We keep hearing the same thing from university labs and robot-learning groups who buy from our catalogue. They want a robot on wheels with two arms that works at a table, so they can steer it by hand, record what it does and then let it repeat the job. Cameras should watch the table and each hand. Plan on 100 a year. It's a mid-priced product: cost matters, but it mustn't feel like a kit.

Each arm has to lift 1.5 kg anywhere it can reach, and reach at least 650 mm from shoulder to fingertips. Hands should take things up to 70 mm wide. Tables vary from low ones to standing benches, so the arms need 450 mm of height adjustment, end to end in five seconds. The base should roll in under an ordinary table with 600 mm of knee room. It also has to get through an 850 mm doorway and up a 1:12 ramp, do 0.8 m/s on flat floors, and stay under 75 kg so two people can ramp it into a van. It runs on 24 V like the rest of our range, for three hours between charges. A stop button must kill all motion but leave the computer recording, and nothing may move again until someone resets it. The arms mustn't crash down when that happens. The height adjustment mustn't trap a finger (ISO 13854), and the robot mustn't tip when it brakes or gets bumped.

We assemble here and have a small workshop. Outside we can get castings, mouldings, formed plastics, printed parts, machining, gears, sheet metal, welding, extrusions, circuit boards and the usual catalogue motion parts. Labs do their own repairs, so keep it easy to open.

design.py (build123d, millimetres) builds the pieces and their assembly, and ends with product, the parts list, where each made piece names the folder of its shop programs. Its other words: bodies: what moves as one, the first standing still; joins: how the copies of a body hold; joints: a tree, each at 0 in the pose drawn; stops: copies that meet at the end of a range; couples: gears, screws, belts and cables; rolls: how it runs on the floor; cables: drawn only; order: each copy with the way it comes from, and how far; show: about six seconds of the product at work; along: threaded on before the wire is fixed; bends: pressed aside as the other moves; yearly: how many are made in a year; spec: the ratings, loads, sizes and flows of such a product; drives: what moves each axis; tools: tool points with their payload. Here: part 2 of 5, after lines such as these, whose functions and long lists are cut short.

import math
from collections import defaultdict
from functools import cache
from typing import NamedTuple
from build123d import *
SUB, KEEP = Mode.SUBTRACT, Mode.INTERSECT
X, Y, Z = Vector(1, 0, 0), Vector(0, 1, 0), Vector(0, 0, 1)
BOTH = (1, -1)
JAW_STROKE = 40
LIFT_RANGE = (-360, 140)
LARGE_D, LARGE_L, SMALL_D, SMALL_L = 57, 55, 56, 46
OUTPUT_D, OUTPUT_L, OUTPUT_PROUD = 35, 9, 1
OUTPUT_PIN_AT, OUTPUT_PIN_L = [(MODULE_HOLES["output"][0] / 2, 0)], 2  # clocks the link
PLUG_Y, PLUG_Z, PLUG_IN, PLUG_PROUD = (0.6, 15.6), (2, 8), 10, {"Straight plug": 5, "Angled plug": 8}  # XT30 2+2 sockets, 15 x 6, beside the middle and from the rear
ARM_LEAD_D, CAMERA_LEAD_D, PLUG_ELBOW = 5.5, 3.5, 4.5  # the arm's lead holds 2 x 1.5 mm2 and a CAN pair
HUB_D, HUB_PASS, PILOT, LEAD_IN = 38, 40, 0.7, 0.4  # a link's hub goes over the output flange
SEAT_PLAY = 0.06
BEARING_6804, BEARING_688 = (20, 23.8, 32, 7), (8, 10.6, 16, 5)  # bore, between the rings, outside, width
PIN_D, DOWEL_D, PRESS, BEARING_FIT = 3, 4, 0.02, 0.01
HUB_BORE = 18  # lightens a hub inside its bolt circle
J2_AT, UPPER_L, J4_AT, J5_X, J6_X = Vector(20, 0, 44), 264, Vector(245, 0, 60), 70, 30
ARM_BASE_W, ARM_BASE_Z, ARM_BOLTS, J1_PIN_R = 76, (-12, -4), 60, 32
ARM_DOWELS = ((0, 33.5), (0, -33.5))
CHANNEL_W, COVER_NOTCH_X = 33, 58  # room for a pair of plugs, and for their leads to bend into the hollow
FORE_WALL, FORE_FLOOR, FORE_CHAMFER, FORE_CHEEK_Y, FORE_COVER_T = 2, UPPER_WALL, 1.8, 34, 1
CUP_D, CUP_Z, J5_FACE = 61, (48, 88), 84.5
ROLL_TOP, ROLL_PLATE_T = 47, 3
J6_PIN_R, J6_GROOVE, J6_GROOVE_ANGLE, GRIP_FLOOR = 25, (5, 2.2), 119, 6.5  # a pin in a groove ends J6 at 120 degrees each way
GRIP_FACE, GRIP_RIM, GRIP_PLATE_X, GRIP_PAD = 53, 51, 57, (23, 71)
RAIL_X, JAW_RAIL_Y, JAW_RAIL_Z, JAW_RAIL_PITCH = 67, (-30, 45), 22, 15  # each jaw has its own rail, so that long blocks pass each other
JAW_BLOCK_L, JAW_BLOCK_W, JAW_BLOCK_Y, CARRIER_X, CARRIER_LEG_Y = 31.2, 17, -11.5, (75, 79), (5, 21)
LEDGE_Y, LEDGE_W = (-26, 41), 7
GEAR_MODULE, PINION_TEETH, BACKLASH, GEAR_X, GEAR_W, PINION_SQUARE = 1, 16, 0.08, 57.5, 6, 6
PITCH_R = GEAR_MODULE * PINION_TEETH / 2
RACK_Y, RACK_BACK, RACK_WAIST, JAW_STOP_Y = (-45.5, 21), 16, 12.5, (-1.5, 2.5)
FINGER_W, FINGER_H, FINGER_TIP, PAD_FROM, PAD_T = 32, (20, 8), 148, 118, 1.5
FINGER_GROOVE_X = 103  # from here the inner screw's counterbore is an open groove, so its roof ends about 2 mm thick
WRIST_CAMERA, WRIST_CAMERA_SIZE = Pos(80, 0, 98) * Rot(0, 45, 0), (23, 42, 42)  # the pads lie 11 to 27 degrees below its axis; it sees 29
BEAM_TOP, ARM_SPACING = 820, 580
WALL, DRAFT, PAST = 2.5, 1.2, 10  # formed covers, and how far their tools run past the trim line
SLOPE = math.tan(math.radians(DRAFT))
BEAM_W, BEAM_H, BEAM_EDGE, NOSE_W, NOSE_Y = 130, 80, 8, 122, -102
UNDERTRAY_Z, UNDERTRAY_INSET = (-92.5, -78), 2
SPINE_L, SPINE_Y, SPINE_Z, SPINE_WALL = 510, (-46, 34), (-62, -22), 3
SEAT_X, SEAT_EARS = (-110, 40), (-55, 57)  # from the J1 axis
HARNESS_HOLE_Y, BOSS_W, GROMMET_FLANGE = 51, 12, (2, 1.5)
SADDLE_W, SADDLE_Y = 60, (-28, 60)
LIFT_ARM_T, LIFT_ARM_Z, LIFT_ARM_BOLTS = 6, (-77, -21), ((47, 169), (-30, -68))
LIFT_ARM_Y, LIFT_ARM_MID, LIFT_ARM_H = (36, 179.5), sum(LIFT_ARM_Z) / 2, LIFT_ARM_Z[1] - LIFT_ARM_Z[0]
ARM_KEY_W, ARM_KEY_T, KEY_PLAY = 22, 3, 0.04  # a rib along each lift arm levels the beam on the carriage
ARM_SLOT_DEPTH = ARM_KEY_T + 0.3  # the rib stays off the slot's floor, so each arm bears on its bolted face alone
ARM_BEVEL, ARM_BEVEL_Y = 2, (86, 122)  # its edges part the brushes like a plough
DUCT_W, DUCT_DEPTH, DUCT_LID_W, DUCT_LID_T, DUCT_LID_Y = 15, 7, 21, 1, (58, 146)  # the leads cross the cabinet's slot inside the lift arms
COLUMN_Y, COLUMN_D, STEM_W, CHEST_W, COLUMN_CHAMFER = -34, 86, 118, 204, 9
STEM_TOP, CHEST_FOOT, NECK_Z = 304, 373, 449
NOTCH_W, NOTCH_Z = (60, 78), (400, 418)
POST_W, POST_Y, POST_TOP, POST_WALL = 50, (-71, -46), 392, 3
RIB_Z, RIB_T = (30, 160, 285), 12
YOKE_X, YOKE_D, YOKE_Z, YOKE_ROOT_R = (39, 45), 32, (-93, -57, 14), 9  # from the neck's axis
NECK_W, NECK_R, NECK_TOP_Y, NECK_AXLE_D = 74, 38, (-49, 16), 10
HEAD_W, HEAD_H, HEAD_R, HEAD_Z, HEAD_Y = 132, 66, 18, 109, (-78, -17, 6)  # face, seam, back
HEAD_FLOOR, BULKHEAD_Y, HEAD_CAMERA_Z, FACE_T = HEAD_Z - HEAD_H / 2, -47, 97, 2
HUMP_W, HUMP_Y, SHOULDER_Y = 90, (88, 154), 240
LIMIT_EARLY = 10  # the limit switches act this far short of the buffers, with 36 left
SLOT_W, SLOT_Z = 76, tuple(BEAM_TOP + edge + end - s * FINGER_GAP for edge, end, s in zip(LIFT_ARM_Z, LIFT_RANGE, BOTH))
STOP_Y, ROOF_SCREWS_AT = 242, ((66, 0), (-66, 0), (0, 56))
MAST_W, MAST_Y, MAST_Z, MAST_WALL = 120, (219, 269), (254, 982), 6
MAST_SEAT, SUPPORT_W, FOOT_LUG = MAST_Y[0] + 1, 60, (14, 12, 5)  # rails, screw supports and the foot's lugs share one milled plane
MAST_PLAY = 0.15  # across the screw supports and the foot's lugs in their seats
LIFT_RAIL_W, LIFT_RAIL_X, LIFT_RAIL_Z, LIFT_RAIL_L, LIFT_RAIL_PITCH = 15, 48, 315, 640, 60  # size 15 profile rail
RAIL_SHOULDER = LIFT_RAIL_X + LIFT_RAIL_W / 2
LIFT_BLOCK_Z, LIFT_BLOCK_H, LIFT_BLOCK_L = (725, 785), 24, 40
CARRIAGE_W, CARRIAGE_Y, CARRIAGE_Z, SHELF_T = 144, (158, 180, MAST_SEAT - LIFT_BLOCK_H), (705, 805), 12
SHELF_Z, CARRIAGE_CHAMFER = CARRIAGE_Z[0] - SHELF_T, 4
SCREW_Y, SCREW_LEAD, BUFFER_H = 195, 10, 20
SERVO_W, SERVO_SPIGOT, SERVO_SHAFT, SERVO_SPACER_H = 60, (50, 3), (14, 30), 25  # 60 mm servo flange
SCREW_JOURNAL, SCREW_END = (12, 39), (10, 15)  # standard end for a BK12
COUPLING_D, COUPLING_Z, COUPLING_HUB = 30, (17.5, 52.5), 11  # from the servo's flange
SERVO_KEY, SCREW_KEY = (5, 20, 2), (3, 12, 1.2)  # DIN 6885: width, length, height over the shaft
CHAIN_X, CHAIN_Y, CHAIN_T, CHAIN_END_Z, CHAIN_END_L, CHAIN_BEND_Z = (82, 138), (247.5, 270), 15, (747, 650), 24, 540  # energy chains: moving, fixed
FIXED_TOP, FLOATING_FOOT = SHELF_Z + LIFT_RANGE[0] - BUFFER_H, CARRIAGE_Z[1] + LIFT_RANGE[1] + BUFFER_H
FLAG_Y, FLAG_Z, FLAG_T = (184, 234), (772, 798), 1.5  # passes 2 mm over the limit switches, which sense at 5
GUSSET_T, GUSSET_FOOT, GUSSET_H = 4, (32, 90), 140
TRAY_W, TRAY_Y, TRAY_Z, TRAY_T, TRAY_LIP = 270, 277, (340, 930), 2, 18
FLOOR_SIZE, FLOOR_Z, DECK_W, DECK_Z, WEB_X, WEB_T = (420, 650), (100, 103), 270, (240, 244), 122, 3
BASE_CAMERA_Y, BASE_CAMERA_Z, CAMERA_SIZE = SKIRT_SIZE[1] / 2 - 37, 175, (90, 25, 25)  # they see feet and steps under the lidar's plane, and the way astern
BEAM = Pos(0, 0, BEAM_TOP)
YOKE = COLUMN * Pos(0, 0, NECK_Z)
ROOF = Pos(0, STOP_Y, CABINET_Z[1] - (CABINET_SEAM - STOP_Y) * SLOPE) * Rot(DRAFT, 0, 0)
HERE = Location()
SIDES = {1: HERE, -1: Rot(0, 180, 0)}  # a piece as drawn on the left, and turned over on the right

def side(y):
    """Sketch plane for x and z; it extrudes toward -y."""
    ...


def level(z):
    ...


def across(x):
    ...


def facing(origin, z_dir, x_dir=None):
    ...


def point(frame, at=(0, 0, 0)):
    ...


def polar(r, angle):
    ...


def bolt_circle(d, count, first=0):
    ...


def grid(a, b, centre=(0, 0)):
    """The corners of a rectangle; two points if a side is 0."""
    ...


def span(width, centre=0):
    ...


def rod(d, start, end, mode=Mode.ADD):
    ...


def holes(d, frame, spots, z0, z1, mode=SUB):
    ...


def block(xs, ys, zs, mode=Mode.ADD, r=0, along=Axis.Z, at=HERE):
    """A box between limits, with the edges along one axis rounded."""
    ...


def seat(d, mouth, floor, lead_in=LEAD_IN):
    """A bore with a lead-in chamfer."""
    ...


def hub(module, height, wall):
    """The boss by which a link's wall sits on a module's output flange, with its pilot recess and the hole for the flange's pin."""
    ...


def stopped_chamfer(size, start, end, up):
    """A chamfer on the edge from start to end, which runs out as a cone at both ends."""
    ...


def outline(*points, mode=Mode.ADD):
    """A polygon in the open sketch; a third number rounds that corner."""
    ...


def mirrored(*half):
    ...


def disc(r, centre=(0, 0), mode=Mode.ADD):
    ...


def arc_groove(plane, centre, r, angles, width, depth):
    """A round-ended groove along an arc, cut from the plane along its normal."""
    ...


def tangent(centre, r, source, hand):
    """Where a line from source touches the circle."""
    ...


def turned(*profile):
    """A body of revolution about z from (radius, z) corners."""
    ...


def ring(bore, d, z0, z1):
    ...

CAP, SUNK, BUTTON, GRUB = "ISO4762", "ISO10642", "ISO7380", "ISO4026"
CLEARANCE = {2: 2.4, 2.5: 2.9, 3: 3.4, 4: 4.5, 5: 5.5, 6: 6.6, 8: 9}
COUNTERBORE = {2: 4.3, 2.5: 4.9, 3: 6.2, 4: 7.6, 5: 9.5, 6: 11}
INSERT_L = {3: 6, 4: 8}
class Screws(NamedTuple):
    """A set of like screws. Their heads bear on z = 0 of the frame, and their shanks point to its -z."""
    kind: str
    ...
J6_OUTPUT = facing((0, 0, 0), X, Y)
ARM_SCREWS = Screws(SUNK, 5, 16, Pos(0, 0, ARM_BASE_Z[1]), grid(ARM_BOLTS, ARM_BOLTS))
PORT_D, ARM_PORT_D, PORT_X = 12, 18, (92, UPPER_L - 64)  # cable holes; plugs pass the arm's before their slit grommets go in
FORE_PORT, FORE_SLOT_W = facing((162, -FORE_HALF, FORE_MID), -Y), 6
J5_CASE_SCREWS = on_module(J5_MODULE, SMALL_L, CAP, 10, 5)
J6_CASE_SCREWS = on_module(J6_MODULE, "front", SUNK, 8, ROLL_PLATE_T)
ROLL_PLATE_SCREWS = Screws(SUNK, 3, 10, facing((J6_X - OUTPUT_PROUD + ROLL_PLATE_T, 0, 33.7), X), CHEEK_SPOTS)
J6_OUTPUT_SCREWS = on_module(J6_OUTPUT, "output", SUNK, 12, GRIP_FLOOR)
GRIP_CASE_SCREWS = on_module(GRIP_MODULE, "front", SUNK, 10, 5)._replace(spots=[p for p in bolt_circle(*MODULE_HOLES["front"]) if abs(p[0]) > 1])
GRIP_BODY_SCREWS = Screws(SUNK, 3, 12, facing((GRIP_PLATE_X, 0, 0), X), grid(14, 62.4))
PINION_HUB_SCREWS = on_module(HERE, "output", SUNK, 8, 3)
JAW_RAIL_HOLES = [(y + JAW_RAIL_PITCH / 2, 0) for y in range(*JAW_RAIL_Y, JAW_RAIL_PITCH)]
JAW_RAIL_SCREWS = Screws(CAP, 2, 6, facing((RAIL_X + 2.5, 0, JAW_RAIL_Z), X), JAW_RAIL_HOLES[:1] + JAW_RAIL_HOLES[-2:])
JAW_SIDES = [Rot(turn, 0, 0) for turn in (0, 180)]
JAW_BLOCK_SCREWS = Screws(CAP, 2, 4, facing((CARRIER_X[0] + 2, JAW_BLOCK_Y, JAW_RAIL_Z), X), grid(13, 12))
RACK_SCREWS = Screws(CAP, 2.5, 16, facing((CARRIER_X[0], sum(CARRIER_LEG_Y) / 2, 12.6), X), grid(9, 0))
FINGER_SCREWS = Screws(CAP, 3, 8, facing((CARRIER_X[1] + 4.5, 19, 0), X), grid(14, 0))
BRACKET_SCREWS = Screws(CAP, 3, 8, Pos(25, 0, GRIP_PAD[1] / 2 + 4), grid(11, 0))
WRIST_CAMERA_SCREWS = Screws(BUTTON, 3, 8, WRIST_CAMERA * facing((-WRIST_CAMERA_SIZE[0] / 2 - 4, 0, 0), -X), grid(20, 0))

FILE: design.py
def make_roll_socket():
    pad, under, floor = J6_X - OUTPUT_PROUD, SMALL_D / 2 + 1, J5_FACE - SMALL_L
    with BuildPart() as part:
        with BuildSketch(level(under)):
            Circle(CUP_D / 2)
            outline((pad, 19), tangent((0, 0), CUP_D / 2, (pad, 19), 1), tangent((0, 0), CUP_D / 2, (pad, -19), -1), (pad, -19))
        extrude(amount=ROLL_TOP - under)
        split(bisect_by=across(pad), keep=Keep.BOTTOM)
        seat(SMALL_D + SEAT_PLAY, (0, 0, ROLL_TOP), (0, 0, floor), 0.3)
        rod(30, (0, 0, under), (0, 0, ROLL_TOP), SUB)
        with BuildSketch(level(under)) as recess:  # for the screws' heads
            Circle(CUP_D / 2 - 3)
            outline((18, -CUP_D), (CUP_D, -CUP_D), (CUP_D, CUP_D), (18, CUP_D), mode=SUB)
            fillet([v for v in recess.vertices() if v.X > 0], 6.5)
        extrude(amount=floor - 5 - under, mode=SUB)
        block((0, CUP_D), span(CHANNEL_W), (floor, ROLL_TOP), SUB)  # opening at the module's sockets
        J5_CASE_SCREWS.clear(5)
        ROLL_PLATE_SCREWS.tap(ROLL_PLATE_T)
    return part.part


def make_roll_plate():
    back, top = J6_X - OUTPUT_PROUD, J5_FACE - SMALL_L
    with BuildPart() as part:
        rod(CUP_D, (back - 3, 0, 0), (back, 0, 0))  # rim that centres the module
        rod(SMALL_D + SEAT_PLAY, (back - 3, 0, 0), (back, 0, 0), SUB)
        split(bisect_by=level(SMALL_D / 2 - 12), keep=Keep.BOTTOM)
        with BuildSketch(across(back)):
            Circle(CUP_D / 2)
            outline(*mirrored((19, top, 3), tangent((0, 0), CUP_D / 2, (19, top), -1)))
            Circle(HUB_PASS / 2, mode=SUB)
        extrude(amount=ROLL_PLATE_T)
        rod(DOWEL_D - PRESS, (back, 0, J6_PIN_R), (back + ROLL_PLATE_T, 0, J6_PIN_R), SUB)
        J6_CASE_SCREWS.clear(ROLL_PLATE_T)
        ROLL_PLATE_SCREWS.clear(ROLL_PLATE_T)
    return part.part


def gripper_section(x):
    with BuildSketch(across(x)) as sketch:
        Circle(CUP_D / 2 - 0.5)
        RectangleRounded(*GRIP_PAD, 3)
        fillet([v for v in sketch.vertices() if abs(abs(v.X) - GRIP_PAD[0] / 2) < 0.01 and abs(v.Y) < CUP_D / 2], 6.5)
    return sketch.sketch


def socket_window():
    """Clears both sockets of the gripper's module by 1.5 mm or more."""
    with BuildSketch(side(CUP_D / 2)) as sketch:
        with Locations((GRIP_FACE - SMALL_L + sum(PLUG_Z) / 2, 0)):
            RectangleRounded(PLUG_Z[1] - PLUG_Z[0] + 3, 2 * PLUG_Y[1] + 4, 3.2)
    return sketch.sketch


def make_gripper_cup():
    with BuildPart() as part:
        extrude(gripper_section(3), GRIP_RIM - 3)
        with BuildSketch(across(3)):  # the lower pad is only as long as its threads
            Rectangle(CUP_D, GRIP_PAD[1], align=(Align.CENTER, Align.MAX))
            Circle(CUP_D / 2 - 0.5, mode=SUB)
        extrude(amount=GRIP_RIM - 15, mode=SUB)
        hub(J6_OUTPUT, 3, GRIP_FLOOR - 3)
        rod(HUB_BORE, (0, 0, 0), (GRIP_RIM, 0, 0), SUB)
        seat(SMALL_D + 0.4, (GRIP_RIM, 0, 0), (GRIP_FLOOR, 0, 0))
        arc_groove(across(3), (0, 0), J6_PIN_R, span(2 * J6_GROOVE_ANGLE, 90), *J6_GROOVE)
        extrude(socket_window(), CUP_D / 2, mode=SUB)
        J6_OUTPUT_SCREWS.clear(GRIP_FLOOR)
        GRIP_BODY_SCREWS.tap(GRIP_PLATE_X - GRIP_RIM)
        BRACKET_SCREWS.tap(4, through=8)
    return part.part


def make_gripper_body():
    (inner, outer), (heel, toe), (stop, back), tip = span(LEDGE_W, JAW_RAIL_Z), LEDGE_Y, JAW_STOP_Y, RACK_WAIST + 0.5
    with BuildPart() as part:
        extrude(gripper_section(GRIP_RIM), GRIP_PLATE_X - GRIP_RIM)
        for turn in JAW_SIDES:  # a ledge for each rail, with the stop that the rack's tail meets when the jaws are fully open
            with BuildSketch(Plane(turn * Location(across(GRIP_PLATE_X)))):
                outline((heel, inner, 2), (stop, inner, 2.2), (stop, tip, 1.6), (back, tip, 1.6), (back, inner, 2.2), (toe, inner, 2), (toe, outer, 2), (heel, outer, 2))
            extrude(amount=RAIL_X - GRIP_PLATE_X)
            JAW_RAIL_SCREWS.seen_from(turn).tap(2.5)
        seat(SMALL_D + SEAT_PLAY, (GRIP_RIM, 0, 0), (GRIP_FACE - OUTPUT_PROUD, 0, 0), 0.3)
        rod(OUTPUT_D + 1.6, (GRIP_RIM, 0, 0), (GRIP_PLATE_X, 0, 0), SUB)
        GRIP_CASE_SCREWS.clear(5)
        GRIP_BODY_SCREWS.clear(GRIP_PLATE_X - GRIP_RIM)
    return part.part


PINION_SEAT = GEAR_X - GRIP_FACE
PINION_HUB_PROFILE = [(3.1, PINION_SEAT + GEAR_W), (4.1, PINION_SEAT + GEAR_W - 1), (4.1, PINION_SEAT), (6, PINION_SEAT), (6, 3), (OUTPUT_D / 2 + 0.4, 3), (OUTPUT_D / 2 + 0.4, 0)]


def make_pinion_hub():
    with BuildPart() as part:
        add(turned((0, PINION_SEAT + GEAR_W), *PINION_HUB_PROFILE, (0, 0)))
        with BuildSketch(level(PINION_SEAT)):
            Circle(6)
            RectangleRounded(PINION_SQUARE - 0.04, PINION_SQUARE - 0.04, 1, mode=SUB)
        extrude(amount=GEAR_W, mode=SUB)
        holes(PIN_D + 0.03, HERE, OUTPUT_PIN_AT, 0, 3)
        PINION_HUB_SCREWS.clear(3)
    return part.part


def make_pinion():
    pressure = math.radians(20)
    base, root, tip = PITCH_R * math.cos(pressure), PITCH_R - 1.25 * GEAR_MODULE, PITCH_R + GEAR_MODULE

    def half_angle(r):
        a = math.acos(min(base / r, 1))
        return math.degrees((math.pi * GEAR_MODULE / 2 - BACKLASH) / (2 * PITCH_R) + math.tan(pressure) - pressure - math.tan(a) + a)

    radii, pitch = [base + (tip - base) * k / 4 for k in range(5)], 360 / PINION_TEETH
    with BuildPart() as part:
        with BuildSketch():
            with BuildLine():
                for angle in (k * pitch for k in range(PINION_TEETH)):
                    for s in BOTH:
                        Line(polar(root, angle + s * half_angle(base)), polar(base, angle + s * half_angle(base)))
                        Spline([polar(r, angle + s * half_angle(r)) for r in radii])
                    CenterArc((0, 0), tip, angle - half_angle(tip), 2 * half_angle(tip))
                    CenterArc((0, 0), root, angle + half_angle(base), pitch - 2 * half_angle(base))
            make_face()
            RectangleRounded(PINION_SQUARE, PINION_SQUARE, 1, mode=SUB)
        extrude(amount=GEAR_W)
    return part.part


RACK_GAPS = range(-14, 7)


def make_rack(teeth=True):
    lean, gap = math.tan(math.radians(20)), (math.pi * GEAR_MODULE / 2 + BACKLASH) / 2
    with BuildPart() as part:
        block((GEAR_X, GEAR_X + GEAR_W), RACK_Y, (PITCH_R - GEAR_MODULE, RACK_BACK))
        block((GEAR_X, GEAR_X + GEAR_W), (JAW_STOP_Y[0] - JAW_STROKE, JAW_STOP_Y[1] + 1), (RACK_WAIST, 2 * RACK_BACK), SUB, 1.6, Axis.X)
        if teeth:
            with BuildSketch(across(GEAR_X)):
                with Locations([(k * math.pi * GEAR_MODULE, PITCH_R) for k in RACK_GAPS]):
                    outline(*mirrored((gap + lean * GEAR_MODULE, -GEAR_MODULE), (gap - 1.25 * lean * GEAR_MODULE, 1.25 * GEAR_MODULE)))
            extrude(amount=GEAR_W, mode=SUB)
        RACK_SCREWS.tap(CARRIER_X[0] - GEAR_X - GEAR_W, through=GEAR_W)
    return part.part


def rail_section(width, height, play=0):
    """A profile rail's waisted section, as corners across and up."""
    w, waist = width / 2 + play, width * 0.4 + play
    return mirrored((w, 0), (w, 0.45 * height + play), (waist, 0.6 * height + play), (waist, 0.7 * height - play), (w, 0.85 * height - play), (w, height + play))


def make_jaw_rail():
    """Size 7 miniature rail."""
    with BuildPart() as part:
        with BuildSketch(Plane((RAIL_X, JAW_RAIL_Y[0], JAW_RAIL_Z), Z, Y)):
            outline(*rail_section(7, 4.8))
        extrude(amount=JAW_RAIL_Y[1] - JAW_RAIL_Y[0])
        JAW_RAIL_SCREWS._replace(spots=JAW_RAIL_HOLES).clear(2.5, sunk=3)
    return part.part


def make_jaw_block():
    with BuildPart() as part:
        with BuildSketch(Plane((RAIL_X, JAW_BLOCK_Y, JAW_RAIL_Z), Z, Y)):
            outline(*mirrored((JAW_BLOCK_W / 2, 1.5), (JAW_BLOCK_W / 2, CARRIER_X[0] - RAIL_X)))
            outline(*rail_section(7, 4.8, 0.03), mode=SUB)
        extrude(amount=JAW_BLOCK_L / 2, both=True)
        JAW_BLOCK_SCREWS.tap(2, through=2.5)
    return part.part


def make_jaw_carrier():
    (low, high), tail, foot = span(JAW_BLOCK_W + 1, JAW_RAIL_Z), JAW_BLOCK_Y - 10, -FINGER_H[0] / 2
    with BuildPart() as part:
        with BuildSketch(across(CARRIER_X[0])):
            outline((0.5, foot, 1), (FINGER_W, foot, 1), (FINGER_W, RACK_BACK, 1), (0.5, high, 3), (tail, high, 1), (tail, low, 1), (0.5, low, 3.2))
        extrude(amount=CARRIER_X[1] - CARRIER_X[0])
        block((GEAR_X + GEAR_W, CARRIER_X[0]), CARRIER_LEG_Y, (9.3, RACK_BACK), r=1, along=Axis.X)
        JAW_BLOCK_SCREWS.clear(2, sunk=3)
        RACK_SCREWS.clear(CARRIER_X[0] - GEAR_X - GEAR_W, sunk=4)
        FINGER_SCREWS.tap(4.5, through=4)
    return part.part


def finger_half_height(x):
    return (FINGER_H[1] + (FINGER_H[0] - FINGER_H[1]) * (FINGER_TIP - x) / (FINGER_TIP - CARRIER_X[1] - 12)) / 2


def make_finger():
    foot, inner_screw = CARRIER_X[1], min(p.position.Y for p in FINGER_SCREWS.places())
    with BuildPart() as part:
        with BuildSketch():
            with BuildLine():
                Polyline((foot + 4, FINGER_W), (foot, FINGER_W), (foot, 4), (PAD_FROM - 2, PAD_T), (FINGER_TIP, PAD_T), (FINGER_TIP, PAD_T + 2.5))
                Spline((FINGER_TIP, PAD_T + 2.5), (foot + 45, 9.5), (foot + 22, 18), (foot + 4, FINGER_W))
            make_face()
        extrude(amount=FINGER_H[0] / 2, both=True)
        with BuildSketch(side(FINGER_W)):
            for s in BOTH:
                outline((foot + 12, s * FINGER_H[0] / 2), (FINGER_TIP, s * FINGER_H[1] / 2), (FINGER_TIP, s * FINGER_H[0] / 2))
        extrude(amount=FINGER_W, mode=SUB)
        FINGER_SCREWS.clear(4.5, sunk=60)
        block((FINGER_GROOVE_X, FINGER_TIP), (inner_screw, FINGER_W), span(COUNTERBORE[FINGER_SCREWS.d]), SUB, 2, Axis.Y)
    return part.part


def make_finger_pad():
    with BuildPart() as part:
        with BuildSketch(side(PAD_T)):
            outline(*((x, s * finger_half_height(x), 1) for x, s in ((PAD_FROM, 1), (PAD_FROM, -1), (FINGER_TIP, -1), (FINGER_TIP, 1))))
        extrude(amount=PAD_T)
    return part.part


def make_camera_bracket():
    (depth, width, height), foot = WRIST_CAMERA_SIZE, GRIP_PAD[1] / 2
    heel, toe = (point(WRIST_CAMERA, (x - depth / 2, 0, z)) for x, z in ((-4, -6), (0, -height / 2)))
    with BuildPart() as part:
        with BuildSketch(side(GRIP_PAD[0] / 2)):
            outline((14, foot), (GRIP_RIM - 1, foot), (toe.X, toe.Z), (heel.X, heel.Z), (heel.X - 14, heel.Z - 10, 8), (36, foot + 4, 1.5), (14, foot + 4))
        extrude(amount=GRIP_PAD[0])
        block((-depth / 2 - 4, -depth / 2), span(width), span(height), r=5, along=Axis.X, at=WRIST_CAMERA)
        holes(2.5, WRIST_CAMERA_SCREWS.frame, grid(width - 10, height - 10), -4, 0)
        BRACKET_SCREWS.clear(4)
        WRIST_CAMERA_SCREWS.clear(4)
    return part.part


def make_wrist_camera():
    depth, width, height = WRIST_CAMERA_SIZE
    with BuildPart() as part:
        block(span(depth), span(width), span(height), r=5, along=Axis.X)
        block((depth / 2 - 0.5, depth), span(width - 5), span(height - 5), SUB, 3, Axis.X)
        holes(9, facing((depth / 2, 0, 0), X), grid(18, 0), -1.5, 0)
        block(span(4), (-width / 2, 5 - width / 2), span(9), SUB)  # USB socket
        WRIST_CAMERA_SCREWS.seen_from(WRIST_CAMERA).tap(4, through=5)
    return part.part


# ================================================================ beam
SPINE_MID = sum(SPINE_Z) / 2
SEATS = {"left": Pos(ARM_SPACING / 2, 0, 0), "right": Pos(-ARM_SPACING / 2, 0, 0) * Rot(0, 0, 180)}
SEAT_SCREWS = Screws(CAP, 6, 20, Pos(-73, 0, ARM_BASE_Z[0]), grid(50, 44))
BEAM_SHELL_SCREWS = Screws(CAP, 3, 16, facing((-82, 0, SPINE_Z[1]), -Z), grid(40, 101))
SADDLE_TOP_SCREWS = Screws(CAP, 6, 20, Pos(0, 0, ARM_BASE_Z[0]), grid(36, 36))
SADDLE_REAR_SCREWS = Screws(CAP, 6, 25, facing((0, SPINE_Y[1] + 15, -49), Y), grid(24, 0))
POST_SCREWS = Screws(CAP, 6, 12, facing((0, POST_Y[1] - POST_WALL, SPINE_MID), -Y), grid(26, 18))
SPINE_NUTS = [(SEAT_SCREWS._replace(frame=place * SEAT_SCREWS.frame), 10) for place in SEATS.values()] + [(SADDLE_TOP_SCREWS, 10), (SADDLE_REAR_SCREWS, 15), (POST_SCREWS, POST_WALL)]
UNDERTRAY_SCREWS = Screws(BUTTON, 3, 8, facing((0, 0, UNDERTRAY_Z[0]), -Z), grid(480, 44) + grid(0, 44))
UNDERTRAY_PILLAR = SPINE_Z[0] - UNDERTRAY_Z[0] - WALL
SERVICE_HOLE, SERVICE_HOLE_D = (282, -16), 10
SERVICE_PORT = facing((SERVICE_HOLE[0], BEAM_W / 2 - SERVICE_HOLE[1] * SLOPE, SERVICE_HOLE[1]), (0, 1, SLOPE))


def lift_arm_screws(s, y, z=0):
    return Screws(CAP, 8, 20, facing((s * (SADDLE_W / 2 + LIFT_ARM_T), y, z), X * s, Z), [(h, 0) for h in LIFT_ARM_BOLTS[1]])


def arm_key_slot(s, ys, z=0):
    """The slot in a side of the saddle or the carriage that a lift arm's rib lies in."""
    with BuildSketch(Plane((s * SADDLE_W / 2, sum(ys) / 2, z + LIFT_ARM_MID), Y, X * s)) as sketch:
        RectangleRounded(ys[1] - ys[0], ARM_KEY_W, 6.2)
    return sketch.sketch


def saddle_slot(s):
    return arm_key_slot(s, (SPINE_Y[1] - 8, SADDLE_Y[1] + 8))


def carriage_slot(s):
    return arm_key_slot(s, (CARRIAGE_Y[0] - 8, LIFT_ARM_Y[1]), BEAM_TOP)


def beam_plan(z, inset):
    with BuildSketch(level(z)) as sketch:
        SlotCenterToCenter(ARM_SPACING, BEAM_W)
        outline(*mirrored((NOSE_W / 2, NOSE_Y, 14), (NOSE_W / 2 + 8, -BEAM_W / 2, 26), (NOSE_W, -BEAM_W / 2), (NOSE_W, 0)))
        if inset:
            offset(amount=-inset)
    return sketch.sketch


@cache
def beam_body(wall):
    """The outside of the beam, or with a wall the room within it."""
    with BuildPart() as part:
        extrude(beam_plan(-wall, wall), -BEAM_H - PAST)
        draft(part.faces().filter_by(Axis.Z, reverse=True), level(0), DRAFT)
        fillet(part.faces().sort_by(Axis.Z)[-1].edges(), BEAM_EDGE - wall)
    return part.part


def beam_half(ys):
    add(beam_body(0))
    add(beam_body(WALL), mode=SUB)
    block(span(2 * ARM_SPACING), ys, (-BEAM_H, 1), KEEP)


def beam_openings(front):
    with BuildSketch() as sketch:
        for s in BOTH:
            disc(J1_PIN_R + 3.5, (s * ARM_SPACING / 2, 0))
            if not front:
                with Locations((s * ARM_SPACING / 2, HARNESS_HOLE_Y)):  # a keyhole, so that the shell comes off without unplugging the arm
                    Circle(PORT_D / 2)
                    Rectangle(6.5, 20, align=(Align.CENTER, Align.MAX))
        if front:
            RectangleRounded(POST_W + 4, 4 - 2 * POST_Y[0], 4)
    return sketch.sketch


def beam_rear_openings():
    with BuildSketch(side(BEAM_W)) as sketch:
        outline(*mirrored((SLOT_W / 2, -BEAM_H - PAST), (SLOT_W / 2, -BEAM_EDGE - 1, 4)))
        disc(SERVICE_HOLE_D / 2, SERVICE_HOLE)
    return sketch.sketch


def make_beam_front_shell():
    with BuildPart() as part:
        beam_half((-BEAM_W, -0.2))
        extrude(beam_openings(front=True), -2 * WALL, mode=SUB)
    return part.part


def beam_rear_quarter(s):
    """With J1 turned sideways, it slides 20 mm back and then off the beam's end."""
    beam_half((0.2, BEAM_W))
    block((s * 0.2, s * ARM_SPACING), (0, BEAM_W), (-BEAM_H, 1), KEEP)
    extrude(beam_openings(front=False), -2 * WALL, mode=SUB)
    extrude(beam_rear_openings(), BEAM_W / 2 + 2 * WALL, mode=SUB)


def make_beam_left_shell():
    with BuildPart() as part:
        beam_rear_quarter(1)
    return part.part


def make_beam_right_shell():
    with BuildPart() as part:
        beam_rear_quarter(-1)
    return part.part


@cache
def undertray_body(wall):
    low, high = UNDERTRAY_Z
    with BuildPart() as part:
        extrude(beam_plan(low + wall, UNDERTRAY_INSET + wall), high - low + PAST)
        draft(part.faces().filter_by(Axis.Z, reverse=True), level(high), -5)
        fillet(part.faces().sort_by(Axis.Z)[0].edges(), 9 - wall)
    return part.part


def make_beam_undertray():
    with BuildPart() as part:
        add(undertray_body(0))
        add(undertray_body(WALL), mode=SUB)
        split(bisect_by=level(UNDERTRAY_Z[1]), keep=Keep.BOTTOM)
        UNDERTRAY_SCREWS.clear(WALL)
    return part.part


def make_shell_boss():
    with BuildPart() as part:
        block(span(2 * BOSS_W), span(BOSS_W), (0, -ARM_BASE_Z[0] - WALL), r=2)
        rod(4, (0, 0, 0), (0, 0, INSERT_L[3] + 1.5), SUB)
    return part.part


def make_grommet(d, wall):
    r, (width, t) = d / 2, GROMMET_FLANGE
    return turned((r - 1, t), (r + width, t, 1), (r + width, 0), (r, 0), (r, -wall), (r + width, -wall), (r + width, -wall - t, 1), (r - 1, -wall - t))


def make_slot_grommet():
    with BuildPart() as part:
        block(span(FORE_SLOT_W), span(FORE_SLOT_W), (-FORE_WALL, 0))
        for zs in ((0, 1), (-FORE_WALL - 1, -FORE_WALL)):
            block(span(FORE_SLOT_W + 2), span(FORE_SLOT_W + 2), zs, r=1.5)
        rod(CAMERA_LEAD_D, (0, 0, -FORE_WALL - 1), (0, 0, 1), SUB)
    return part.part


def make_beam_spine():
    with BuildPart() as part:
        with BuildSketch(across(-SPINE_L / 2)):
            with Locations((sum(SPINE_Y) / 2, SPINE_MID)):
                for inset, mode in ((0, Mode.ADD), (2 * SPINE_WALL, SUB)):
                    Rectangle(SPINE_Y[1] - SPINE_Y[0] - inset, SPINE_Z[1] - SPINE_Z[0] - inset, mode=mode)
        extrude(amount=SPINE_L)
        for screws, grip in SPINE_NUTS:
            screws.rivet_nut_holes(grip, SPINE_WALL)
        UNDERTRAY_SCREWS.tap(WALL + UNDERTRAY_PILLAR, through=SPINE_WALL)
    return part.part

def make_arm_seat():
    (inner, outer), (ear_x, ear_y), low, high = SEAT_X, SEAT_EARS, SPINE_Z[1], ARM_BASE_Z[0]
    half = ((inner, ear_y, 4), (ear_x, ear_y, 4), (ear_x + 12, outer, 9), (outer, outer, 10))
    with BuildPart() as part:
        with BuildSketch(level(low)):
            outline(*half, *((x, -y, r) for x, y, r in reversed(half)))
            Circle(LARGE_D / 2 + 0.5, mode=SUB)
            disc(16, (SEAT_SCREWS.frame.position.X, 0), SUB)
        extrude(amount=high - low)
        SEAT_SCREWS.clear(high - low)
        BEAM_SHELL_SCREWS.clear(high - low)
        ARM_SCREWS.tap(ARM_BASE_Z[1] - high, through=high - low)
        holes(DOWEL_D - PRESS, Rot(0, 0, 90), ARM_DOWELS, low, high)
    return part.part


def make_beam_saddle():
    (front, back), top = SADDLE_Y, ARM_BASE_Z[0]
    with BuildPart() as part:
        with BuildSketch(across(-SADDLE_W / 2)):
            outline((front, top), (front, SPINE_Z[1]), (SPINE_Y[1], SPINE_Z[1]), (SPINE_Y[1], LIFT_ARM_Z[0]), (back, LIFT_ARM_Z[0]), (back, top))
        extrude(amount=SADDLE_W)
        SADDLE_TOP_SCREWS.clear(10)
        SADDLE_REAR_SCREWS.clear(15, sunk=12)
        for s in BOTH:
            extrude(saddle_slot(s), -ARM_SLOT_DEPTH, mode=SUB)
            lift_arm_screws(s, LIFT_ARM_BOLTS[0][0]).tap(LIFT_ARM_T)
    return part.part


def make_lift_arm():
    """Its inner face is x = 0; the same piece, turned over, serves the other side."""
    ys, zs = LIFT_ARM_BOLTS
    with BuildPart() as part:
        block((0, LIFT_ARM_T), LIFT_ARM_Y, span(LIFT_ARM_H), r=3, along=Axis.X)
        block((-ARM_KEY_T, 0), (LIFT_ARM_Y[0], LIFT_ARM_Y[1] - 6.5), span(ARM_KEY_W - KEY_PLAY))
        for depth, width in ((DUCT_DEPTH, DUCT_W), (DUCT_LID_T, DUCT_LID_W)):
            block((LIFT_ARM_T - depth, LIFT_ARM_T), LIFT_ARM_Y, span(width), SUB)
        for x, width, up in ((LIFT_ARM_T, LIFT_ARM_H, X), (0, LIFT_ARM_H, -X), (-ARM_KEY_T, ARM_KEY_W - KEY_PLAY, -X)):
            for z in span(width):
                stopped_chamfer(ARM_BEVEL, *((x, y, z) for y in ARM_BEVEL_Y), up)
        holes(CLEARANCE[8], Location(Plane.YZ), [(y, z - LIFT_ARM_MID) for y in ys for z in zs], 0, LIFT_ARM_T)
    return part.part


def make_duct_lid():
    with BuildPart() as part:
        block((LIFT_ARM_T - DUCT_LID_T, LIFT_ARM_T), DUCT_LID_Y, span(DUCT_LID_W - 0.4), r=1, along=Axis.X)
    return part.part


# ================================================================ column and head
POST_MID = sum(POST_Y) / 2 - COLUMN_Y
YOKE_SCREWS = Screws(CAP, 6, 20, facing((0, POST_Y[1] + 10 - COLUMN_Y, -75), Y), grid(26, 16))  # reached with the column's rear shell off
SERVO_SCREWS = Screws(CAP, 2.5, 40, facing((YOKE_X[1] + 34, 0, -12), X), grid(22, 40))
HORN = facing((YOKE_X[1] - 2, 0, 0), -X, Z)
HORN_SCREWS = Screws(CAP, 2, 6, Pos(0, 0, 3), bolt_circle(16, 4, 45))
NECK_SCREWS = Screws(CAP, 3, 12, facing((0, 0, -11), -Z), grid(40, 0))
TONGUE_SCREWS = Screws(CAP, 3, 12, facing((0, BULKHEAD_Y + 7, 123), Y), grid(20, 12))
CAMERA_SCREWS = Screws(BUTTON, 3, 6, facing((0, 3, 0), Y), grid(45, 0))
HEAD_CAMERA = Pos(0, BULKHEAD_Y - 3, HEAD_CAMERA_Z)
HEAD_CAMERA_SCREWS = CAMERA_SCREWS.seen_from(HEAD_CAMERA.inverse())
HEAD_CAP_SCREWS = Screws(CAP, 3, 10, facing((0, HEAD_Y[1] + 4, HEAD_Z), Y), grid(HEAD_W - 32, 0))
COLUMN_SCREWS = Screws(BUTTON, 3, 8, facing((0, COLUMN_D / 2, 0), Y), grid(72, 0))


def rib_screws(s):
    return Screws(CAP, 3, 10, facing((s * (POST_W / 2 + 6), POST_MID, 0), X * s), [(0, 0)])


def column_section(plane, width, wall, past=0):
    """The front half of the column's section, from the seam or from past it."""
    side_x, front, cut = width / 2 - wall, wall - COLUMN_D / 2, COLUMN_CHAMFER - 0.586 * wall
    corner_x, r = side_x + (front + cut) * SLOPE, 7 - wall
    with BuildSketch(plane) as sketch:
        outline(*mirrored((corner_x - cut, front, r), (corner_x, front + cut, r), (side_x + past * SLOPE, past)))
    return sketch.sketch


@cache
def column_body(wall, past=0):
    shift = wall * math.tan(math.atan2((CHEST_W - STEM_W) / 2, CHEST_FOOT - STEM_TOP) / 2)
    rows = ((-2 * PAST, STEM_W), (STEM_TOP + shift, STEM_W), (CHEST_FOOT + shift, CHEST_W), (NECK_Z, CHEST_W))
    with BuildPart() as part:
        loft([column_section(level(z), width, wall, past) for z, width in rows], ruled=True)
        revolve(column_section(level(NECK_Z), CHEST_W, wall), Axis((0, 0, NECK_Z), -X), 90)
    return part.part


def column_notch(front):
    top, half = NECK_Z + COLUMN_D, NOTCH_W[1] / 2
    corners = ((NOTCH_W[0] / 2, NOTCH_Z[0], 5), (half, NOTCH_Z[1], 5)) if front else ((half, NECK_Z + 8, 5),)
    with BuildSketch(side(0)) as sketch:
        outline(*mirrored(*corners, (half, top)))
    return sketch.sketch


def column_half(front):
    add(column_body(0))
    add(column_body(WALL), mode=SUB)
    block(span(2 * CHEST_W), (-COLUMN_D, -0.2), (0.5, NECK_Z + COLUMN_D), KEEP)
    extrude(column_notch(front), COLUMN_D, mode=SUB)


def make_column_front_shell():
    with BuildPart() as part:
        column_half(front=True)
    return part.part


def make_column_rear_shell():
    """Formed on the same tool as the front shell, and fitted turned about."""
    with BuildPart() as part:
        column_half(front=False)
        for z in RIB_Z:
            COLUMN_SCREWS.seen_from(Pos(0, 0, -z) * Rot(0, 0, 180)).clear(WALL)
    return part.part


def make_column_rib():
    half_w, half_d = STEM_W / 2 - WALL - 1.5, COLUMN_D / 2 - WALL
    half = ((half_w - COLUMN_CHAMFER, -half_d), (half_w, COLUMN_CHAMFER - half_d), (half_w, half_d - COLUMN_CHAMFER), (half_w - COLUMN_CHAMFER, half_d))
    with BuildPart() as part:
        with BuildSketch():
            outline(*mirrored(*half))
            with Locations((0, POST_MID)):
                Rectangle(POST_W + 0.4, POST_Y[1] - POST_Y[0] + 0.4, mode=SUB)
            outline(*mirrored((half_w - 6, -5, 6), (half_w - 6, half_d - 11, 6)), mode=SUB)  # cable way
        extrude(amount=RIB_T / 2, both=True)
        COLUMN_SCREWS.insert_holes(WALL)
        for s in BOTH:
            rib_screws(s).clear(6, sunk=30)
    return part.part


def make_column_post():
    (front, back), yoke_screws = POST_Y, YOKE_SCREWS.seen_from(YOKE.inverse() * BEAM)
    with BuildPart() as part:
        block(span(POST_W), POST_Y, (SPINE_Z[0], POST_TOP))
        block(span(POST_W - 2 * POST_WALL), (front + POST_WALL, back - POST_WALL), (SPINE_Z[0], POST_TOP), SUB)
        POST_SCREWS.clear(POST_WALL)
        holes(12, POST_SCREWS.frame, POST_SCREWS.spots, 1, back - front)  # for their heads and the key
        yoke_screws.rivet_nut_holes(10, POST_WALL)
        for z in RIB_Z:
            for s in BOTH:
                rib_screws(s).seen_from(Pos(0, -COLUMN_Y, -z)).tap(6, through=POST_WALL)
    return part.part


def make_neck_yoke():
    (inner, outer), (foot, crotch, top) = YOKE_X, YOKE_Z
    with BuildPart() as part:
        with BuildSketch(side(YOKE_D / 2)):
            outline(*mirrored((POST_W / 2 - 3, foot, 4), (outer, crotch - 8, 6), (outer, top), (inner, top), (inner, crotch, YOKE_ROOT_R)))
        extrude(amount=YOKE_D)
        block(span(2 * outer), (-YOKE_D, POST_Y[1] - COLUMN_Y), (foot, crotch + YOKE_ROOT_R + 1), SUB)  # lies against the post; the step ends above the ears' roots
        seat(21.5, (outer, 0, 0), (inner, 0, 0))
        seat(BEARING_688[2] - BEARING_FIT, (-outer, 0, 0), (BEARING_688[3] - outer, 0, 0))
        rod(13.5, (-outer, 0, 0), (-inner, 0, 0), SUB)
        YOKE_SCREWS.clear(10, sunk=YOKE_D)
        SERVO_SCREWS.tap(34, through=outer - inner)
    return part.part


NECK_AXLE_L = 2 * YOKE_X[1] - 2
NECK_JOURNAL_R = (BEARING_688[0] + BEARING_FIT / 2) / 2  # k5
NECK_AXLE_PROFILE = [(3.5, NECK_AXLE_L), (NECK_JOURNAL_R, NECK_AXLE_L - 0.5), (NECK_JOURNAL_R, NECK_AXLE_L - BEARING_688[3]), (NECK_AXLE_D / 2, NECK_AXLE_L - BEARING_688[3]),
                     (NECK_AXLE_D / 2, 3), (10.25, 3), (10.25, 0)]


def make_neck_axle():
    with BuildPart() as part:
        add(turned((0, NECK_AXLE_L - 2), (1.15, NECK_AXLE_L), *NECK_AXLE_PROFILE, (0, 0)))  # with its centre hole
        HORN_SCREWS.clear(3)
        NECK_SCREWS.seen_from(HORN).tap(5, through=12)
    return part.part


def make_head_servo():
    x = YOKE_X[1]
    with BuildPart() as part:
        block((x, x + 34), span(28.5), span(46.5, -12), r=3, along=Axis.X)
        rod(20.6, (x, 0, 0), (x + 2.05, 0, 0), SUB)
        block((x + 18, x + 28), (9, 15), (-24, -18), SUB)  # bus socket
        SERVO_SCREWS.clear(34)
    return part.part


def make_head_servo_horn():
    with BuildPart() as part:
        rod(20.5, (0, 0, -4), (0, 0, 0))
        HORN_SCREWS.tap(3, through=4)
    return part.part


def neck_section(wall):
    r, (front, back) = NECK_R - wall, ((NECK_TOP_Y[0] + wall, HEAD_FLOOR - wall), (NECK_TOP_Y[1] - wall, HEAD_FLOOR - wall))
    with BuildSketch(Plane.YZ) as sketch:
        Circle(r)
        outline(front, (*back, 8 - wall), tangent((0, 0), r, back, -1), tangent((0, 0), r, front, 1))
    return sketch.sketch


def make_neck():
    with BuildPart() as part:
        extrude(neck_section(0), NECK_W / 2, both=True)
        fillet(part.edges().filter_by(lambda e: abs(e.center().X) > 1), 3)
        extrude(neck_section(3), NECK_W / 2 - 3, both=True, mode=SUB)
        block(span(NECK_W - 16), span(30), (-NECK_R, -20), SUB, 4)  # way for the driver and the camera's lead
        block(span(NECK_W - 4), span(18), (-11, 9), r=3, along=Axis.X)
        rod(NECK_AXLE_D + 0.2, (-NECK_W, 0, 0), (NECK_W, 0, 0), SUB)
        block(span(32), (BULKHEAD_Y, BULKHEAD_Y + 7), (HEAD_FLOOR - 1, 134))  # tongue that carries the head
        block(span(18), (-34, -22), (HEAD_FLOOR - 5, HEAD_FLOOR), SUB, 3)
        NECK_SCREWS.clear(11)
        TONGUE_SCREWS.clear(7)
    return part.part


def head_section(y, inset=0):
    with BuildSketch(side(y)) as sketch:
        with Locations((0, HEAD_Z)):
            RectangleRounded(HEAD_W - 2 * inset, HEAD_H - 2 * inset, HEAD_R - inset)
    return sketch.sketch


def make_head_shell():
    face, seam, _ = HEAD_Y
    with BuildPart() as part:
        extrude(head_section(seam), seam - face)
        chamfer(part.edges().filter_by(Plane.XZ), 0.5)
        extrude(head_section(face + FACE_T, 1.6), FACE_T, mode=SUB)
        extrude(head_section(face + FACE_T + 2, 5), 2, mode=SUB)
        extrude(head_section(BULKHEAD_Y - 3, WALL), BULKHEAD_Y - 5 - face - FACE_T, mode=SUB)
        extrude(head_section(seam, WALL), seam - BULKHEAD_Y, mode=SUB)
        block(span(32), (BULKHEAD_Y - 9, BULKHEAD_Y), (112, 134))
        holes(10, HEAD_CAP_SCREWS.frame, HEAD_CAP_SCREWS.spots, BULKHEAD_Y - seam - 4, -4, Mode.ADD)
        block(span(32.6), (BULKHEAD_Y, seam), (HEAD_FLOOR, HEAD_FLOOR + 4), SUB)
        block((26, 46), (BULKHEAD_Y - 3, BULKHEAD_Y), (116, 130), SUB, 3, Axis.Y)  # camera lead
        TONGUE_SCREWS.insert_holes(7)
        HEAD_CAP_SCREWS.insert_holes(4)
        HEAD_CAMERA_SCREWS.clear(3)
    return part.part


def make_head_cap():
    _, seam, back = HEAD_Y
    with BuildPart() as room:
        extrude(head_section(back - WALL, WALL), back - seam)
        fillet(room.faces().sort_by(Axis.Y)[-1].edges(), 9 - WALL)
    with BuildPart() as part:
        extrude(head_section(back), back - seam)
        fillet(part.faces().sort_by(Axis.Y)[-1].edges(), 9)
        chamfer(part.faces().sort_by(Axis.Y)[0].edges(), 0.5)
        add(room.part, mode=SUB)
        holes(10, HEAD_CAP_SCREWS.frame, HEAD_CAP_SCREWS.spots, -4, back - seam - 5, Mode.ADD)
        HEAD_CAP_SCREWS.clear(4, sunk=back - seam)
    return part.part


def make_head_face():
    with BuildPart() as part:
        extrude(head_section(HEAD_Y[0] + FACE_T, 1.85), FACE_T)
        block(span(86), (HEAD_Y[0], BULKHEAD_Y), span(18, HEAD_CAMERA_Z), SUB, 8, Axis.Y)
    return part.part


def make_depth_camera():
    """It looks toward -y from the middle of its back."""
    width, depth, height = CAMERA_SIZE
    with BuildPart() as part:
        block(span(width), (-depth, 0), span(height), r=12, along=Axis.Y)
        holes(8, facing((0, -depth, 0), -Y), [(-32, 0), (-17, 0), (12, 0), (33, 0)], -1, 0)
        block((26, 35), (-10, -6), (7, height), SUB)  # USB socket
        CAMERA_SCREWS.tap(3, through=4)
    return part.part


# ================================================================ lift
MAST_MID = sum(MAST_Y) / 2
SCREW_AXIS = Pos(0, SCREW_Y, 0)
LIFT_RAIL_SCREWS = Screws(CAP, 4, 12, facing((0, -6.5, 0), -Y, X), [(0, z) for z in range(20, LIFT_RAIL_L, LIFT_RAIL_PITCH)])
LIFT_RAILS = [Pos(s * LIFT_RAIL_X, MAST_SEAT, LIFT_RAIL_Z) for s in BOTH]
CARRIAGE_SCREWS = Screws(CAP, 4, 16, facing((0, CARRIAGE_Y[2] - 11, 0), -Y, X), [p for s in BOTH for z in LIFT_BLOCK_Z for p in grid(26, 0, (s * LIFT_RAIL_X, z))])
SHELF_SCREWS = Screws(CAP, 4, 16, facing((0, 177, SHELF_Z + 6), -Z), grid(49, 22))
NUT_SCREWS = Screws(CAP, 5, 20, facing((0, 0, -10), -Z), bolt_circle(38, 4, 45))
NUT_PLACE, FIXED_PLACE, FLOATING_PLACE = (SCREW_AXIS * Pos(0, 0, z) for z in (SHELF_Z, FIXED_TOP - 12.5, FLOATING_FOOT + 10))
FIXED_SCREWS, FLOATING_SCREWS = (Screws(CAP, 5, 40, facing((0, -7.5, 0), -Y), grid(46, rows)) for rows in (13, 0))
SERVO_PLACE = SCREW_AXIS * Pos(0, 0, DECK_Z[1] - SERVO_SPACER_H)
LIFT_SERVO_SCREWS = Screws(CAP, 5, 40, facing((0, 0, -7), -Z), bolt_circle(70, 4, 45))
COUPLING_SCREWS = [Screws(CAP, 3, 12, facing((10.8, -4, z + s * COUPLING_HUB / 2), -Y), [(0, 0)]) for z, s in zip(COUPLING_Z, BOTH)]
SCREW_FOOT = FIXED_TOP - SCREW_JOURNAL[1] - SCREW_END[1]
CHAIN_MID, CHAIN_FLOOR = sum(CHAIN_Y) / 2, 2.2
CHAIN_SCREWS = Screws(SUNK, 3, 8, Pos(0, 0, CHAIN_FLOOR), grid(0, 12))
MOVING_END, FIXED_END = (facing((x + s * CHAIN_T / 2, CHAIN_MID, 0), X * -s) for x, s in zip(CHAIN_X, BOTH))
CHAIN_ARMS, CHAIN_ANCHORS = ({s: Pos(0, 0, z) * turn for s, turn in SIDES.items()} for z in CHAIN_END_Z)
CHAIN_ARM_SCREWS = Screws(BUTTON, 3, 10, facing((CARRIAGE_W / 2 + 4, CARRIAGE_Y[2] - 5.5, 0), X), grid(0, 14))
ANCHOR_SCREWS = Screws(BUTTON, 3, 8, facing((CHAIN_X[1] - 22, TRAY_Y, 0), Y), grid(0, 12))
GUSSETS = [Pos(0, MAST_MID, MAST_Z[0]) * Rot(0, 0, turn) * Pos(MAST_W / 2, 0, 0) for turn in (0, 180)]
GUSSET_SCREWS = Screws(CAP, 6, 10, facing((GUSSET_T, 0, 76), X), grid(20, 100) + grid(20, 0))
FOOT_SCREWS = Screws(CAP, 8, 25, Pos(21, 0, GUSSET_T), grid(0, 64))
LIMIT_SWITCHES = [facing((MAST_W / 2, MAST_SEAT + 13, edge + end + s * LIMIT_EARLY), X) for edge, end, s in zip(FLAG_Z, LIFT_RANGE, BOTH)]
LIMIT_SCREWS = Screws(CAP, 3, 16, Pos(10.5, 0, 10), grid(0, 11))
FLAG_SCREWS = Screws(BUTTON, 3, 6, facing((CARRIAGE_W / 2 + FLAG_T, FLAG_Y[0] + 6, sum(FLAG_Z) / 2), X), grid(0, 12))
TRAY_SCREWS = Screws(CAP, 5, 16, facing((0, TRAY_Y, sum(TRAY_Z) / 2), Y), grid(80, TRAY_Z[1] - TRAY_Z[0] - 30))
NOSE_BLOCK_SCREWS = Screws(CAP, 4, 16, Pos(0, 167, MAST_Z[0] + 8), grid(24, 0))
HUMP_SCREWS = Screws(BUTTON, 4, 10, facing((0, HUMP_Y[0], MAST_Z[0] + 12), -Y), grid(30, 0))
ROOF_BLOCK_SCREWS = Screws(CAP, 4, 12, facing((0, MAST_Y[1], MAST_Z[1] - 12), Y), grid(76, 0))
ROOF_SCREWS = Screws(BUTTON, 3, 8, ROOF, list(ROOF_SCREWS_AT))
RISER_Y, STOP_LEAD_Z = 286, 938


def make_mast():
    with BuildPart() as part:
        block(span(MAST_W), MAST_Y, MAST_Z)
        block(span(MAST_W - 2 * MAST_WALL), (MAST_Y[0] + MAST_WALL, MAST_Y[1] - MAST_WALL), MAST_Z, SUB)
        for xs in (span(SUPPORT_W + MAST_PLAY), *((s * (RAIL_SHOULDER - LIFT_RAIL_W - 0.5), s * RAIL_SHOULDER) for s in BOTH)):
            block(xs, (MAST_Y[0], MAST_SEAT), MAST_Z, SUB)
        for screws, places, grip in ((LIFT_RAIL_SCREWS, LIFT_RAILS, 6.5), (FIXED_SCREWS, [FIXED_PLACE], 32.5), (FLOATING_SCREWS, [FLOATING_PLACE], 32.5),
                                     (GUSSET_SCREWS, GUSSETS, GUSSET_T), (LIMIT_SCREWS, LIMIT_SWITCHES, 10), (TRAY_SCREWS, [HERE], TRAY_Y - MAST_Y[1])):
            for place in places:
                screws.seen_from(place.inverse()).tap(grip, through=MAST_WALL)
        ROOF_BLOCK_SCREWS.clear(MAST_WALL)
        rod(12, (0, MAST_MID, STOP_LEAD_Z), (0, MAST_Y[1], STOP_LEAD_Z), SUB)
    return part.part


def foot_plan(z, grow=0):
    half = MAST_W / 2 + GUSSET_FOOT[0]
    with BuildSketch(level(z)) as sketch:
        outline(*mirrored((40, 160, 6), (half, 200, 6), (half, 302, 6)))
        if grow:
            offset(amount=grow)
    return sketch.sketch


def make_mast_foot():
    low, thickness, (width, depth, height) = DECK_Z[1], MAST_Z[0] - DECK_Z[1], FOOT_LUG
    with BuildPart() as part:
        extrude(foot_plan(low), thickness)
        for s in BOTH:  # the lugs enter the mast's rail seats, which puts the screw over the servo
            block((s * (RAIL_SHOULDER - width), s * (RAIL_SHOULDER - MAST_PLAY / 2)), (MAST_SEAT - depth, MAST_SEAT), (MAST_Z[0], MAST_Z[0] + height))
        seat(SERVO_SPIGOT[0] + 0.04, (0, SCREW_Y, low), (0, SCREW_Y, MAST_Z[0]))
        block(span(70), span(18, RISER_Y), (low, MAST_Z[0]), SUB, 8.5)
        LIFT_SERVO_SCREWS.seen_from(SERVO_PLACE.inverse()).tap(7 + SERVO_SPACER_H, through=thickness)
        NOSE_BLOCK_SCREWS.tap(8, through=thickness)
        for place in GUSSETS:
            FOOT_SCREWS.seen_from(place.inverse()).clear(GUSSET_T + thickness)
    return part.part


def make_servo_spacer():
    """Houses the coupling, and passes the servo's spigot on to the mast foot."""
    d, height = SERVO_SPIGOT
    with BuildPart() as part:
        block(span(SERVO_W), span(SERVO_W), (0, SERVO_SPACER_H), r=4)
        rod(d - 0.1, (0, 0, SERVO_SPACER_H), (0, 0, SERVO_SPACER_H + height))
        chamfer(part.edges().group_by(Axis.Z)[-1], LEAD_IN)
        seat(d + 0.04, (0, 0, 0), (0, 0, height + 1))
        rod(COUPLING_D + 10, (0, 0, 0), (0, 0, SERVO_SPACER_H + height), SUB)
        LIFT_SERVO_SCREWS.clear(7 + SERVO_SPACER_H)
    return part.part


def make_mast_gusset():
    t, (foot, length), top = GUSSET_T, GUSSET_FOOT, (MAST_Y[1] - MAST_Y[0]) / 2
    with BuildPart() as part:
        with BuildSketch(side(length / 2)):
            outline((0, GUSSET_H), (0, 0, 2 * t), (foot, 0), (foot, t), (t, t, t), (t, GUSSET_H))
        extrude(amount=length)
        with BuildSketch(Plane.YZ):
            outline(*mirrored((length / 2, 0), (length / 2, 24), (top, 80, 20), (top, GUSSET_H, 5)))
        extrude(amount=foot, mode=KEEP)
        GUSSET_SCREWS.clear(t)
        FOOT_SCREWS.clear(t)
    return part.part


def make_lift_rail():
    with BuildPart() as part:
        with BuildSketch(Plane.XY.rotated((0, 0, 180))):
            outline(*rail_section(LIFT_RAIL_W, 12.5))
        extrude(amount=LIFT_RAIL_L)
        LIFT_RAIL_SCREWS.clear(6.5, sunk=6)
    return part.part


def make_lift_block():
    with BuildPart() as part:
        with BuildSketch(Plane.XY.rotated((0, 0, 180))):
            outline(*mirrored((17, 4.5), (17, LIFT_BLOCK_H, 1)))
            outline(*rail_section(LIFT_RAIL_W, 12.5, 0.03), mode=SUB)
        extrude(amount=LIFT_BLOCK_L / 2, both=True)
        holes(4, facing((0, -LIFT_BLOCK_H, 0), -Y), grid(26, 0), -6, 0)
    return part.part


def make_carriage():
    tongue, wing, back = CARRIAGE_Y
    with BuildPart() as part:
        with BuildSketch(level(CARRIAGE_Z[0])):
            outline(*mirrored((SADDLE_W / 2, tongue), (SADDLE_W / 2, wing), (CARRIAGE_W / 2 - CARRIAGE_CHAMFER, wing), (CARRIAGE_W / 2, wing + CARRIAGE_CHAMFER),
                              (CARRIAGE_W / 2, back), (15, back), (15, wing)))
        extrude(amount=CARRIAGE_Z[1] - CARRIAGE_Z[0])
        CARRIAGE_SCREWS.clear(11, sunk=5)
        SHELF_SCREWS.tap(6)
        FLAG_SCREWS.tap(FLAG_T)
        for s in BOTH:
            CHAIN_ARM_SCREWS.seen_from(CHAIN_ARMS[s].inverse()).tap(4)
            extrude(carriage_slot(s), -ARM_SLOT_DEPTH, mode=SUB)
            lift_arm_screws(s, LIFT_ARM_BOLTS[0][1], BEAM_TOP).tap(LIFT_ARM_T)
    return part.part


def make_switch_flag():
    """Its edges reach the limit switches 10 mm before the carriage meets the buffers; the slots set it by 2 mm each way."""
    with BuildPart() as part:
        with BuildSketch(across(CARRIAGE_W / 2)):
            with Locations((sum(FLAG_Y) / 2, sum(FLAG_Z) / 2)):
                RectangleRounded(FLAG_Y[1] - FLAG_Y[0], FLAG_Z[1] - FLAG_Z[0], 2)
            with Locations([(p.position.Y, p.position.Z) for p in FLAG_SCREWS.places()]):
                SlotCenterToCenter(4, CLEARANCE[3], 90, mode=SUB)
        extrude(amount=FLAG_T)
    return part.part


def make_nut_shelf():
    with BuildPart() as part:
        block(span(SADDLE_W), (CARRIAGE_Y[0], SCREW_Y + 20), (SHELF_Z, CARRIAGE_Z[0]), r=2)
        seat(28.04, (0, SCREW_Y, SHELF_Z), (0, SCREW_Y, CARRIAGE_Z[0]))
        SHELF_SCREWS.clear(6, sunk=6)
        NUT_SCREWS.seen_from(NUT_PLACE.inverse()).tap(10, through=SHELF_T)
    return part.part


def parallel_key(key, shaft_d, z, mode=Mode.ADD):
    """A square key on the -x side of a shaft."""
    width, length, proud = key
    with BuildSketch(across(-shaft_d / 2 - proud)) as sketch:
        with Locations((0, z)):
            SlotOverall(length, width, 90)
    extrude(sketch.sketch, width, mode=mode)


def make_ball_screw():
    low, high, step, end, journal = FIXED_TOP, FLOATING_FOOT, FIXED_TOP - SCREW_JOURNAL[1], SCREW_END[0] / 2, SCREW_JOURNAL[0] / 2
    with BuildPart() as part:
        add(turned((0, SCREW_FOOT), (end - 0.5, SCREW_FOOT), (end, SCREW_FOOT + 0.5), (end, step), (journal, step), (journal, low),
                   (8, low), (8, high), (5, high), (5, high + 16), (0, high + 16)))
        parallel_key((SCREW_KEY[0] - PRESS, *SCREW_KEY[1:]), SCREW_END[0], SCREW_FOOT + SCREW_END[1] / 2, SUB)  # P9
    return part.part


def make_screw_key():
    with BuildPart() as part:
        parallel_key(SCREW_KEY, SCREW_END[0], SCREW_FOOT + SCREW_END[1] / 2)
    return part.part


def make_ball_nut():
    with BuildPart() as part:
        add(turned((8.03, -10), (24, -10), (24, 0), (14, 0), (14, 47), (8.03, 47)))
        block(span(40), span(48), (-10, 47), KEEP)
        NUT_SCREWS._replace(spots=NUT_SCREWS.spots + grid(0, 38)).clear(10)  # DIN 69051 flange
    return part.part


def make_screw_support(screws, height):
    with BuildPart() as part:
        with BuildSketch():
            outline(*mirrored((17, -18), (17, -7.5), (SUPPORT_W / 2, -7.5), (SUPPORT_W / 2, MAST_SEAT - SCREW_Y)))
            Circle(9.03, mode=SUB)
        extrude(amount=height / 2, both=True)
        screws.clear(32.5)
    return part.part


def make_support_race(bore, height):
    return ring(bore, 18, -height / 2, height / 2)


def make_lift_servo():
    with BuildPart() as part:
        block(span(SERVO_W), span(SERVO_W), (-122, 0), r=4)
        for x, y in LIFT_SERVO_SCREWS.spots:
            block(span(12, x), span(12, y), (-122, -7), SUB)
        rod(SERVO_SPIGOT[0], (0, 0, 0), (0, 0, SERVO_SPIGOT[1]))
        rod(SERVO_SHAFT[0] + 0.1, (0, 0, -20.05), (0, 0, SERVO_SPIGOT[1]), SUB)
        block(span(24), (24, 30), (-105, -75), SUB)  # motor, brake and encoder sockets
        LIFT_SERVO_SCREWS.clear(7)
    return part.part


def make_lift_servo_shaft():
    d, length = SERVO_SHAFT
    with BuildPart() as part:
        add(turned((0, -20), (d / 2, -20), (d / 2, length - 0.5), (d / 2 - 0.5, length), (0, length)))
        parallel_key(SERVO_KEY, d, length - 1.5 - SERVO_KEY[1] / 2)
    return part.part


def make_coupling():
    """Two keyed clamp hubs whose jaws still drive if the spider fails; drawn in one."""
    middle = sum(COUPLING_Z) / 2
    with BuildPart() as part:
        rod(COUPLING_D, *((0, 0, z) for z in COUPLING_Z))
        add(ring(COUPLING_D - 2, COUPLING_D, COUPLING_Z[0] + COUPLING_HUB, COUPLING_Z[1] - COUPLING_HUB), mode=SUB)
        for end, s, d, (width, _, proud), screws in zip(COUPLING_Z, BOTH, (SERVO_SHAFT[0], SCREW_END[0]), (SERVO_KEY, SCREW_KEY), COUPLING_SCREWS):
            rod(d, (0, 0, end), (0, 0, middle), SUB)
            block((-d / 2 - proud - 0.2, 0), span(width), (end, middle), SUB)
            block((0, COUPLING_D), span(1), (end, end + s * COUPLING_HUB), SUB)
            screws.clear(4, sunk=COUPLING_D / 2)
            screws.tap(4, through=COUPLING_D / 2)
    return part.part
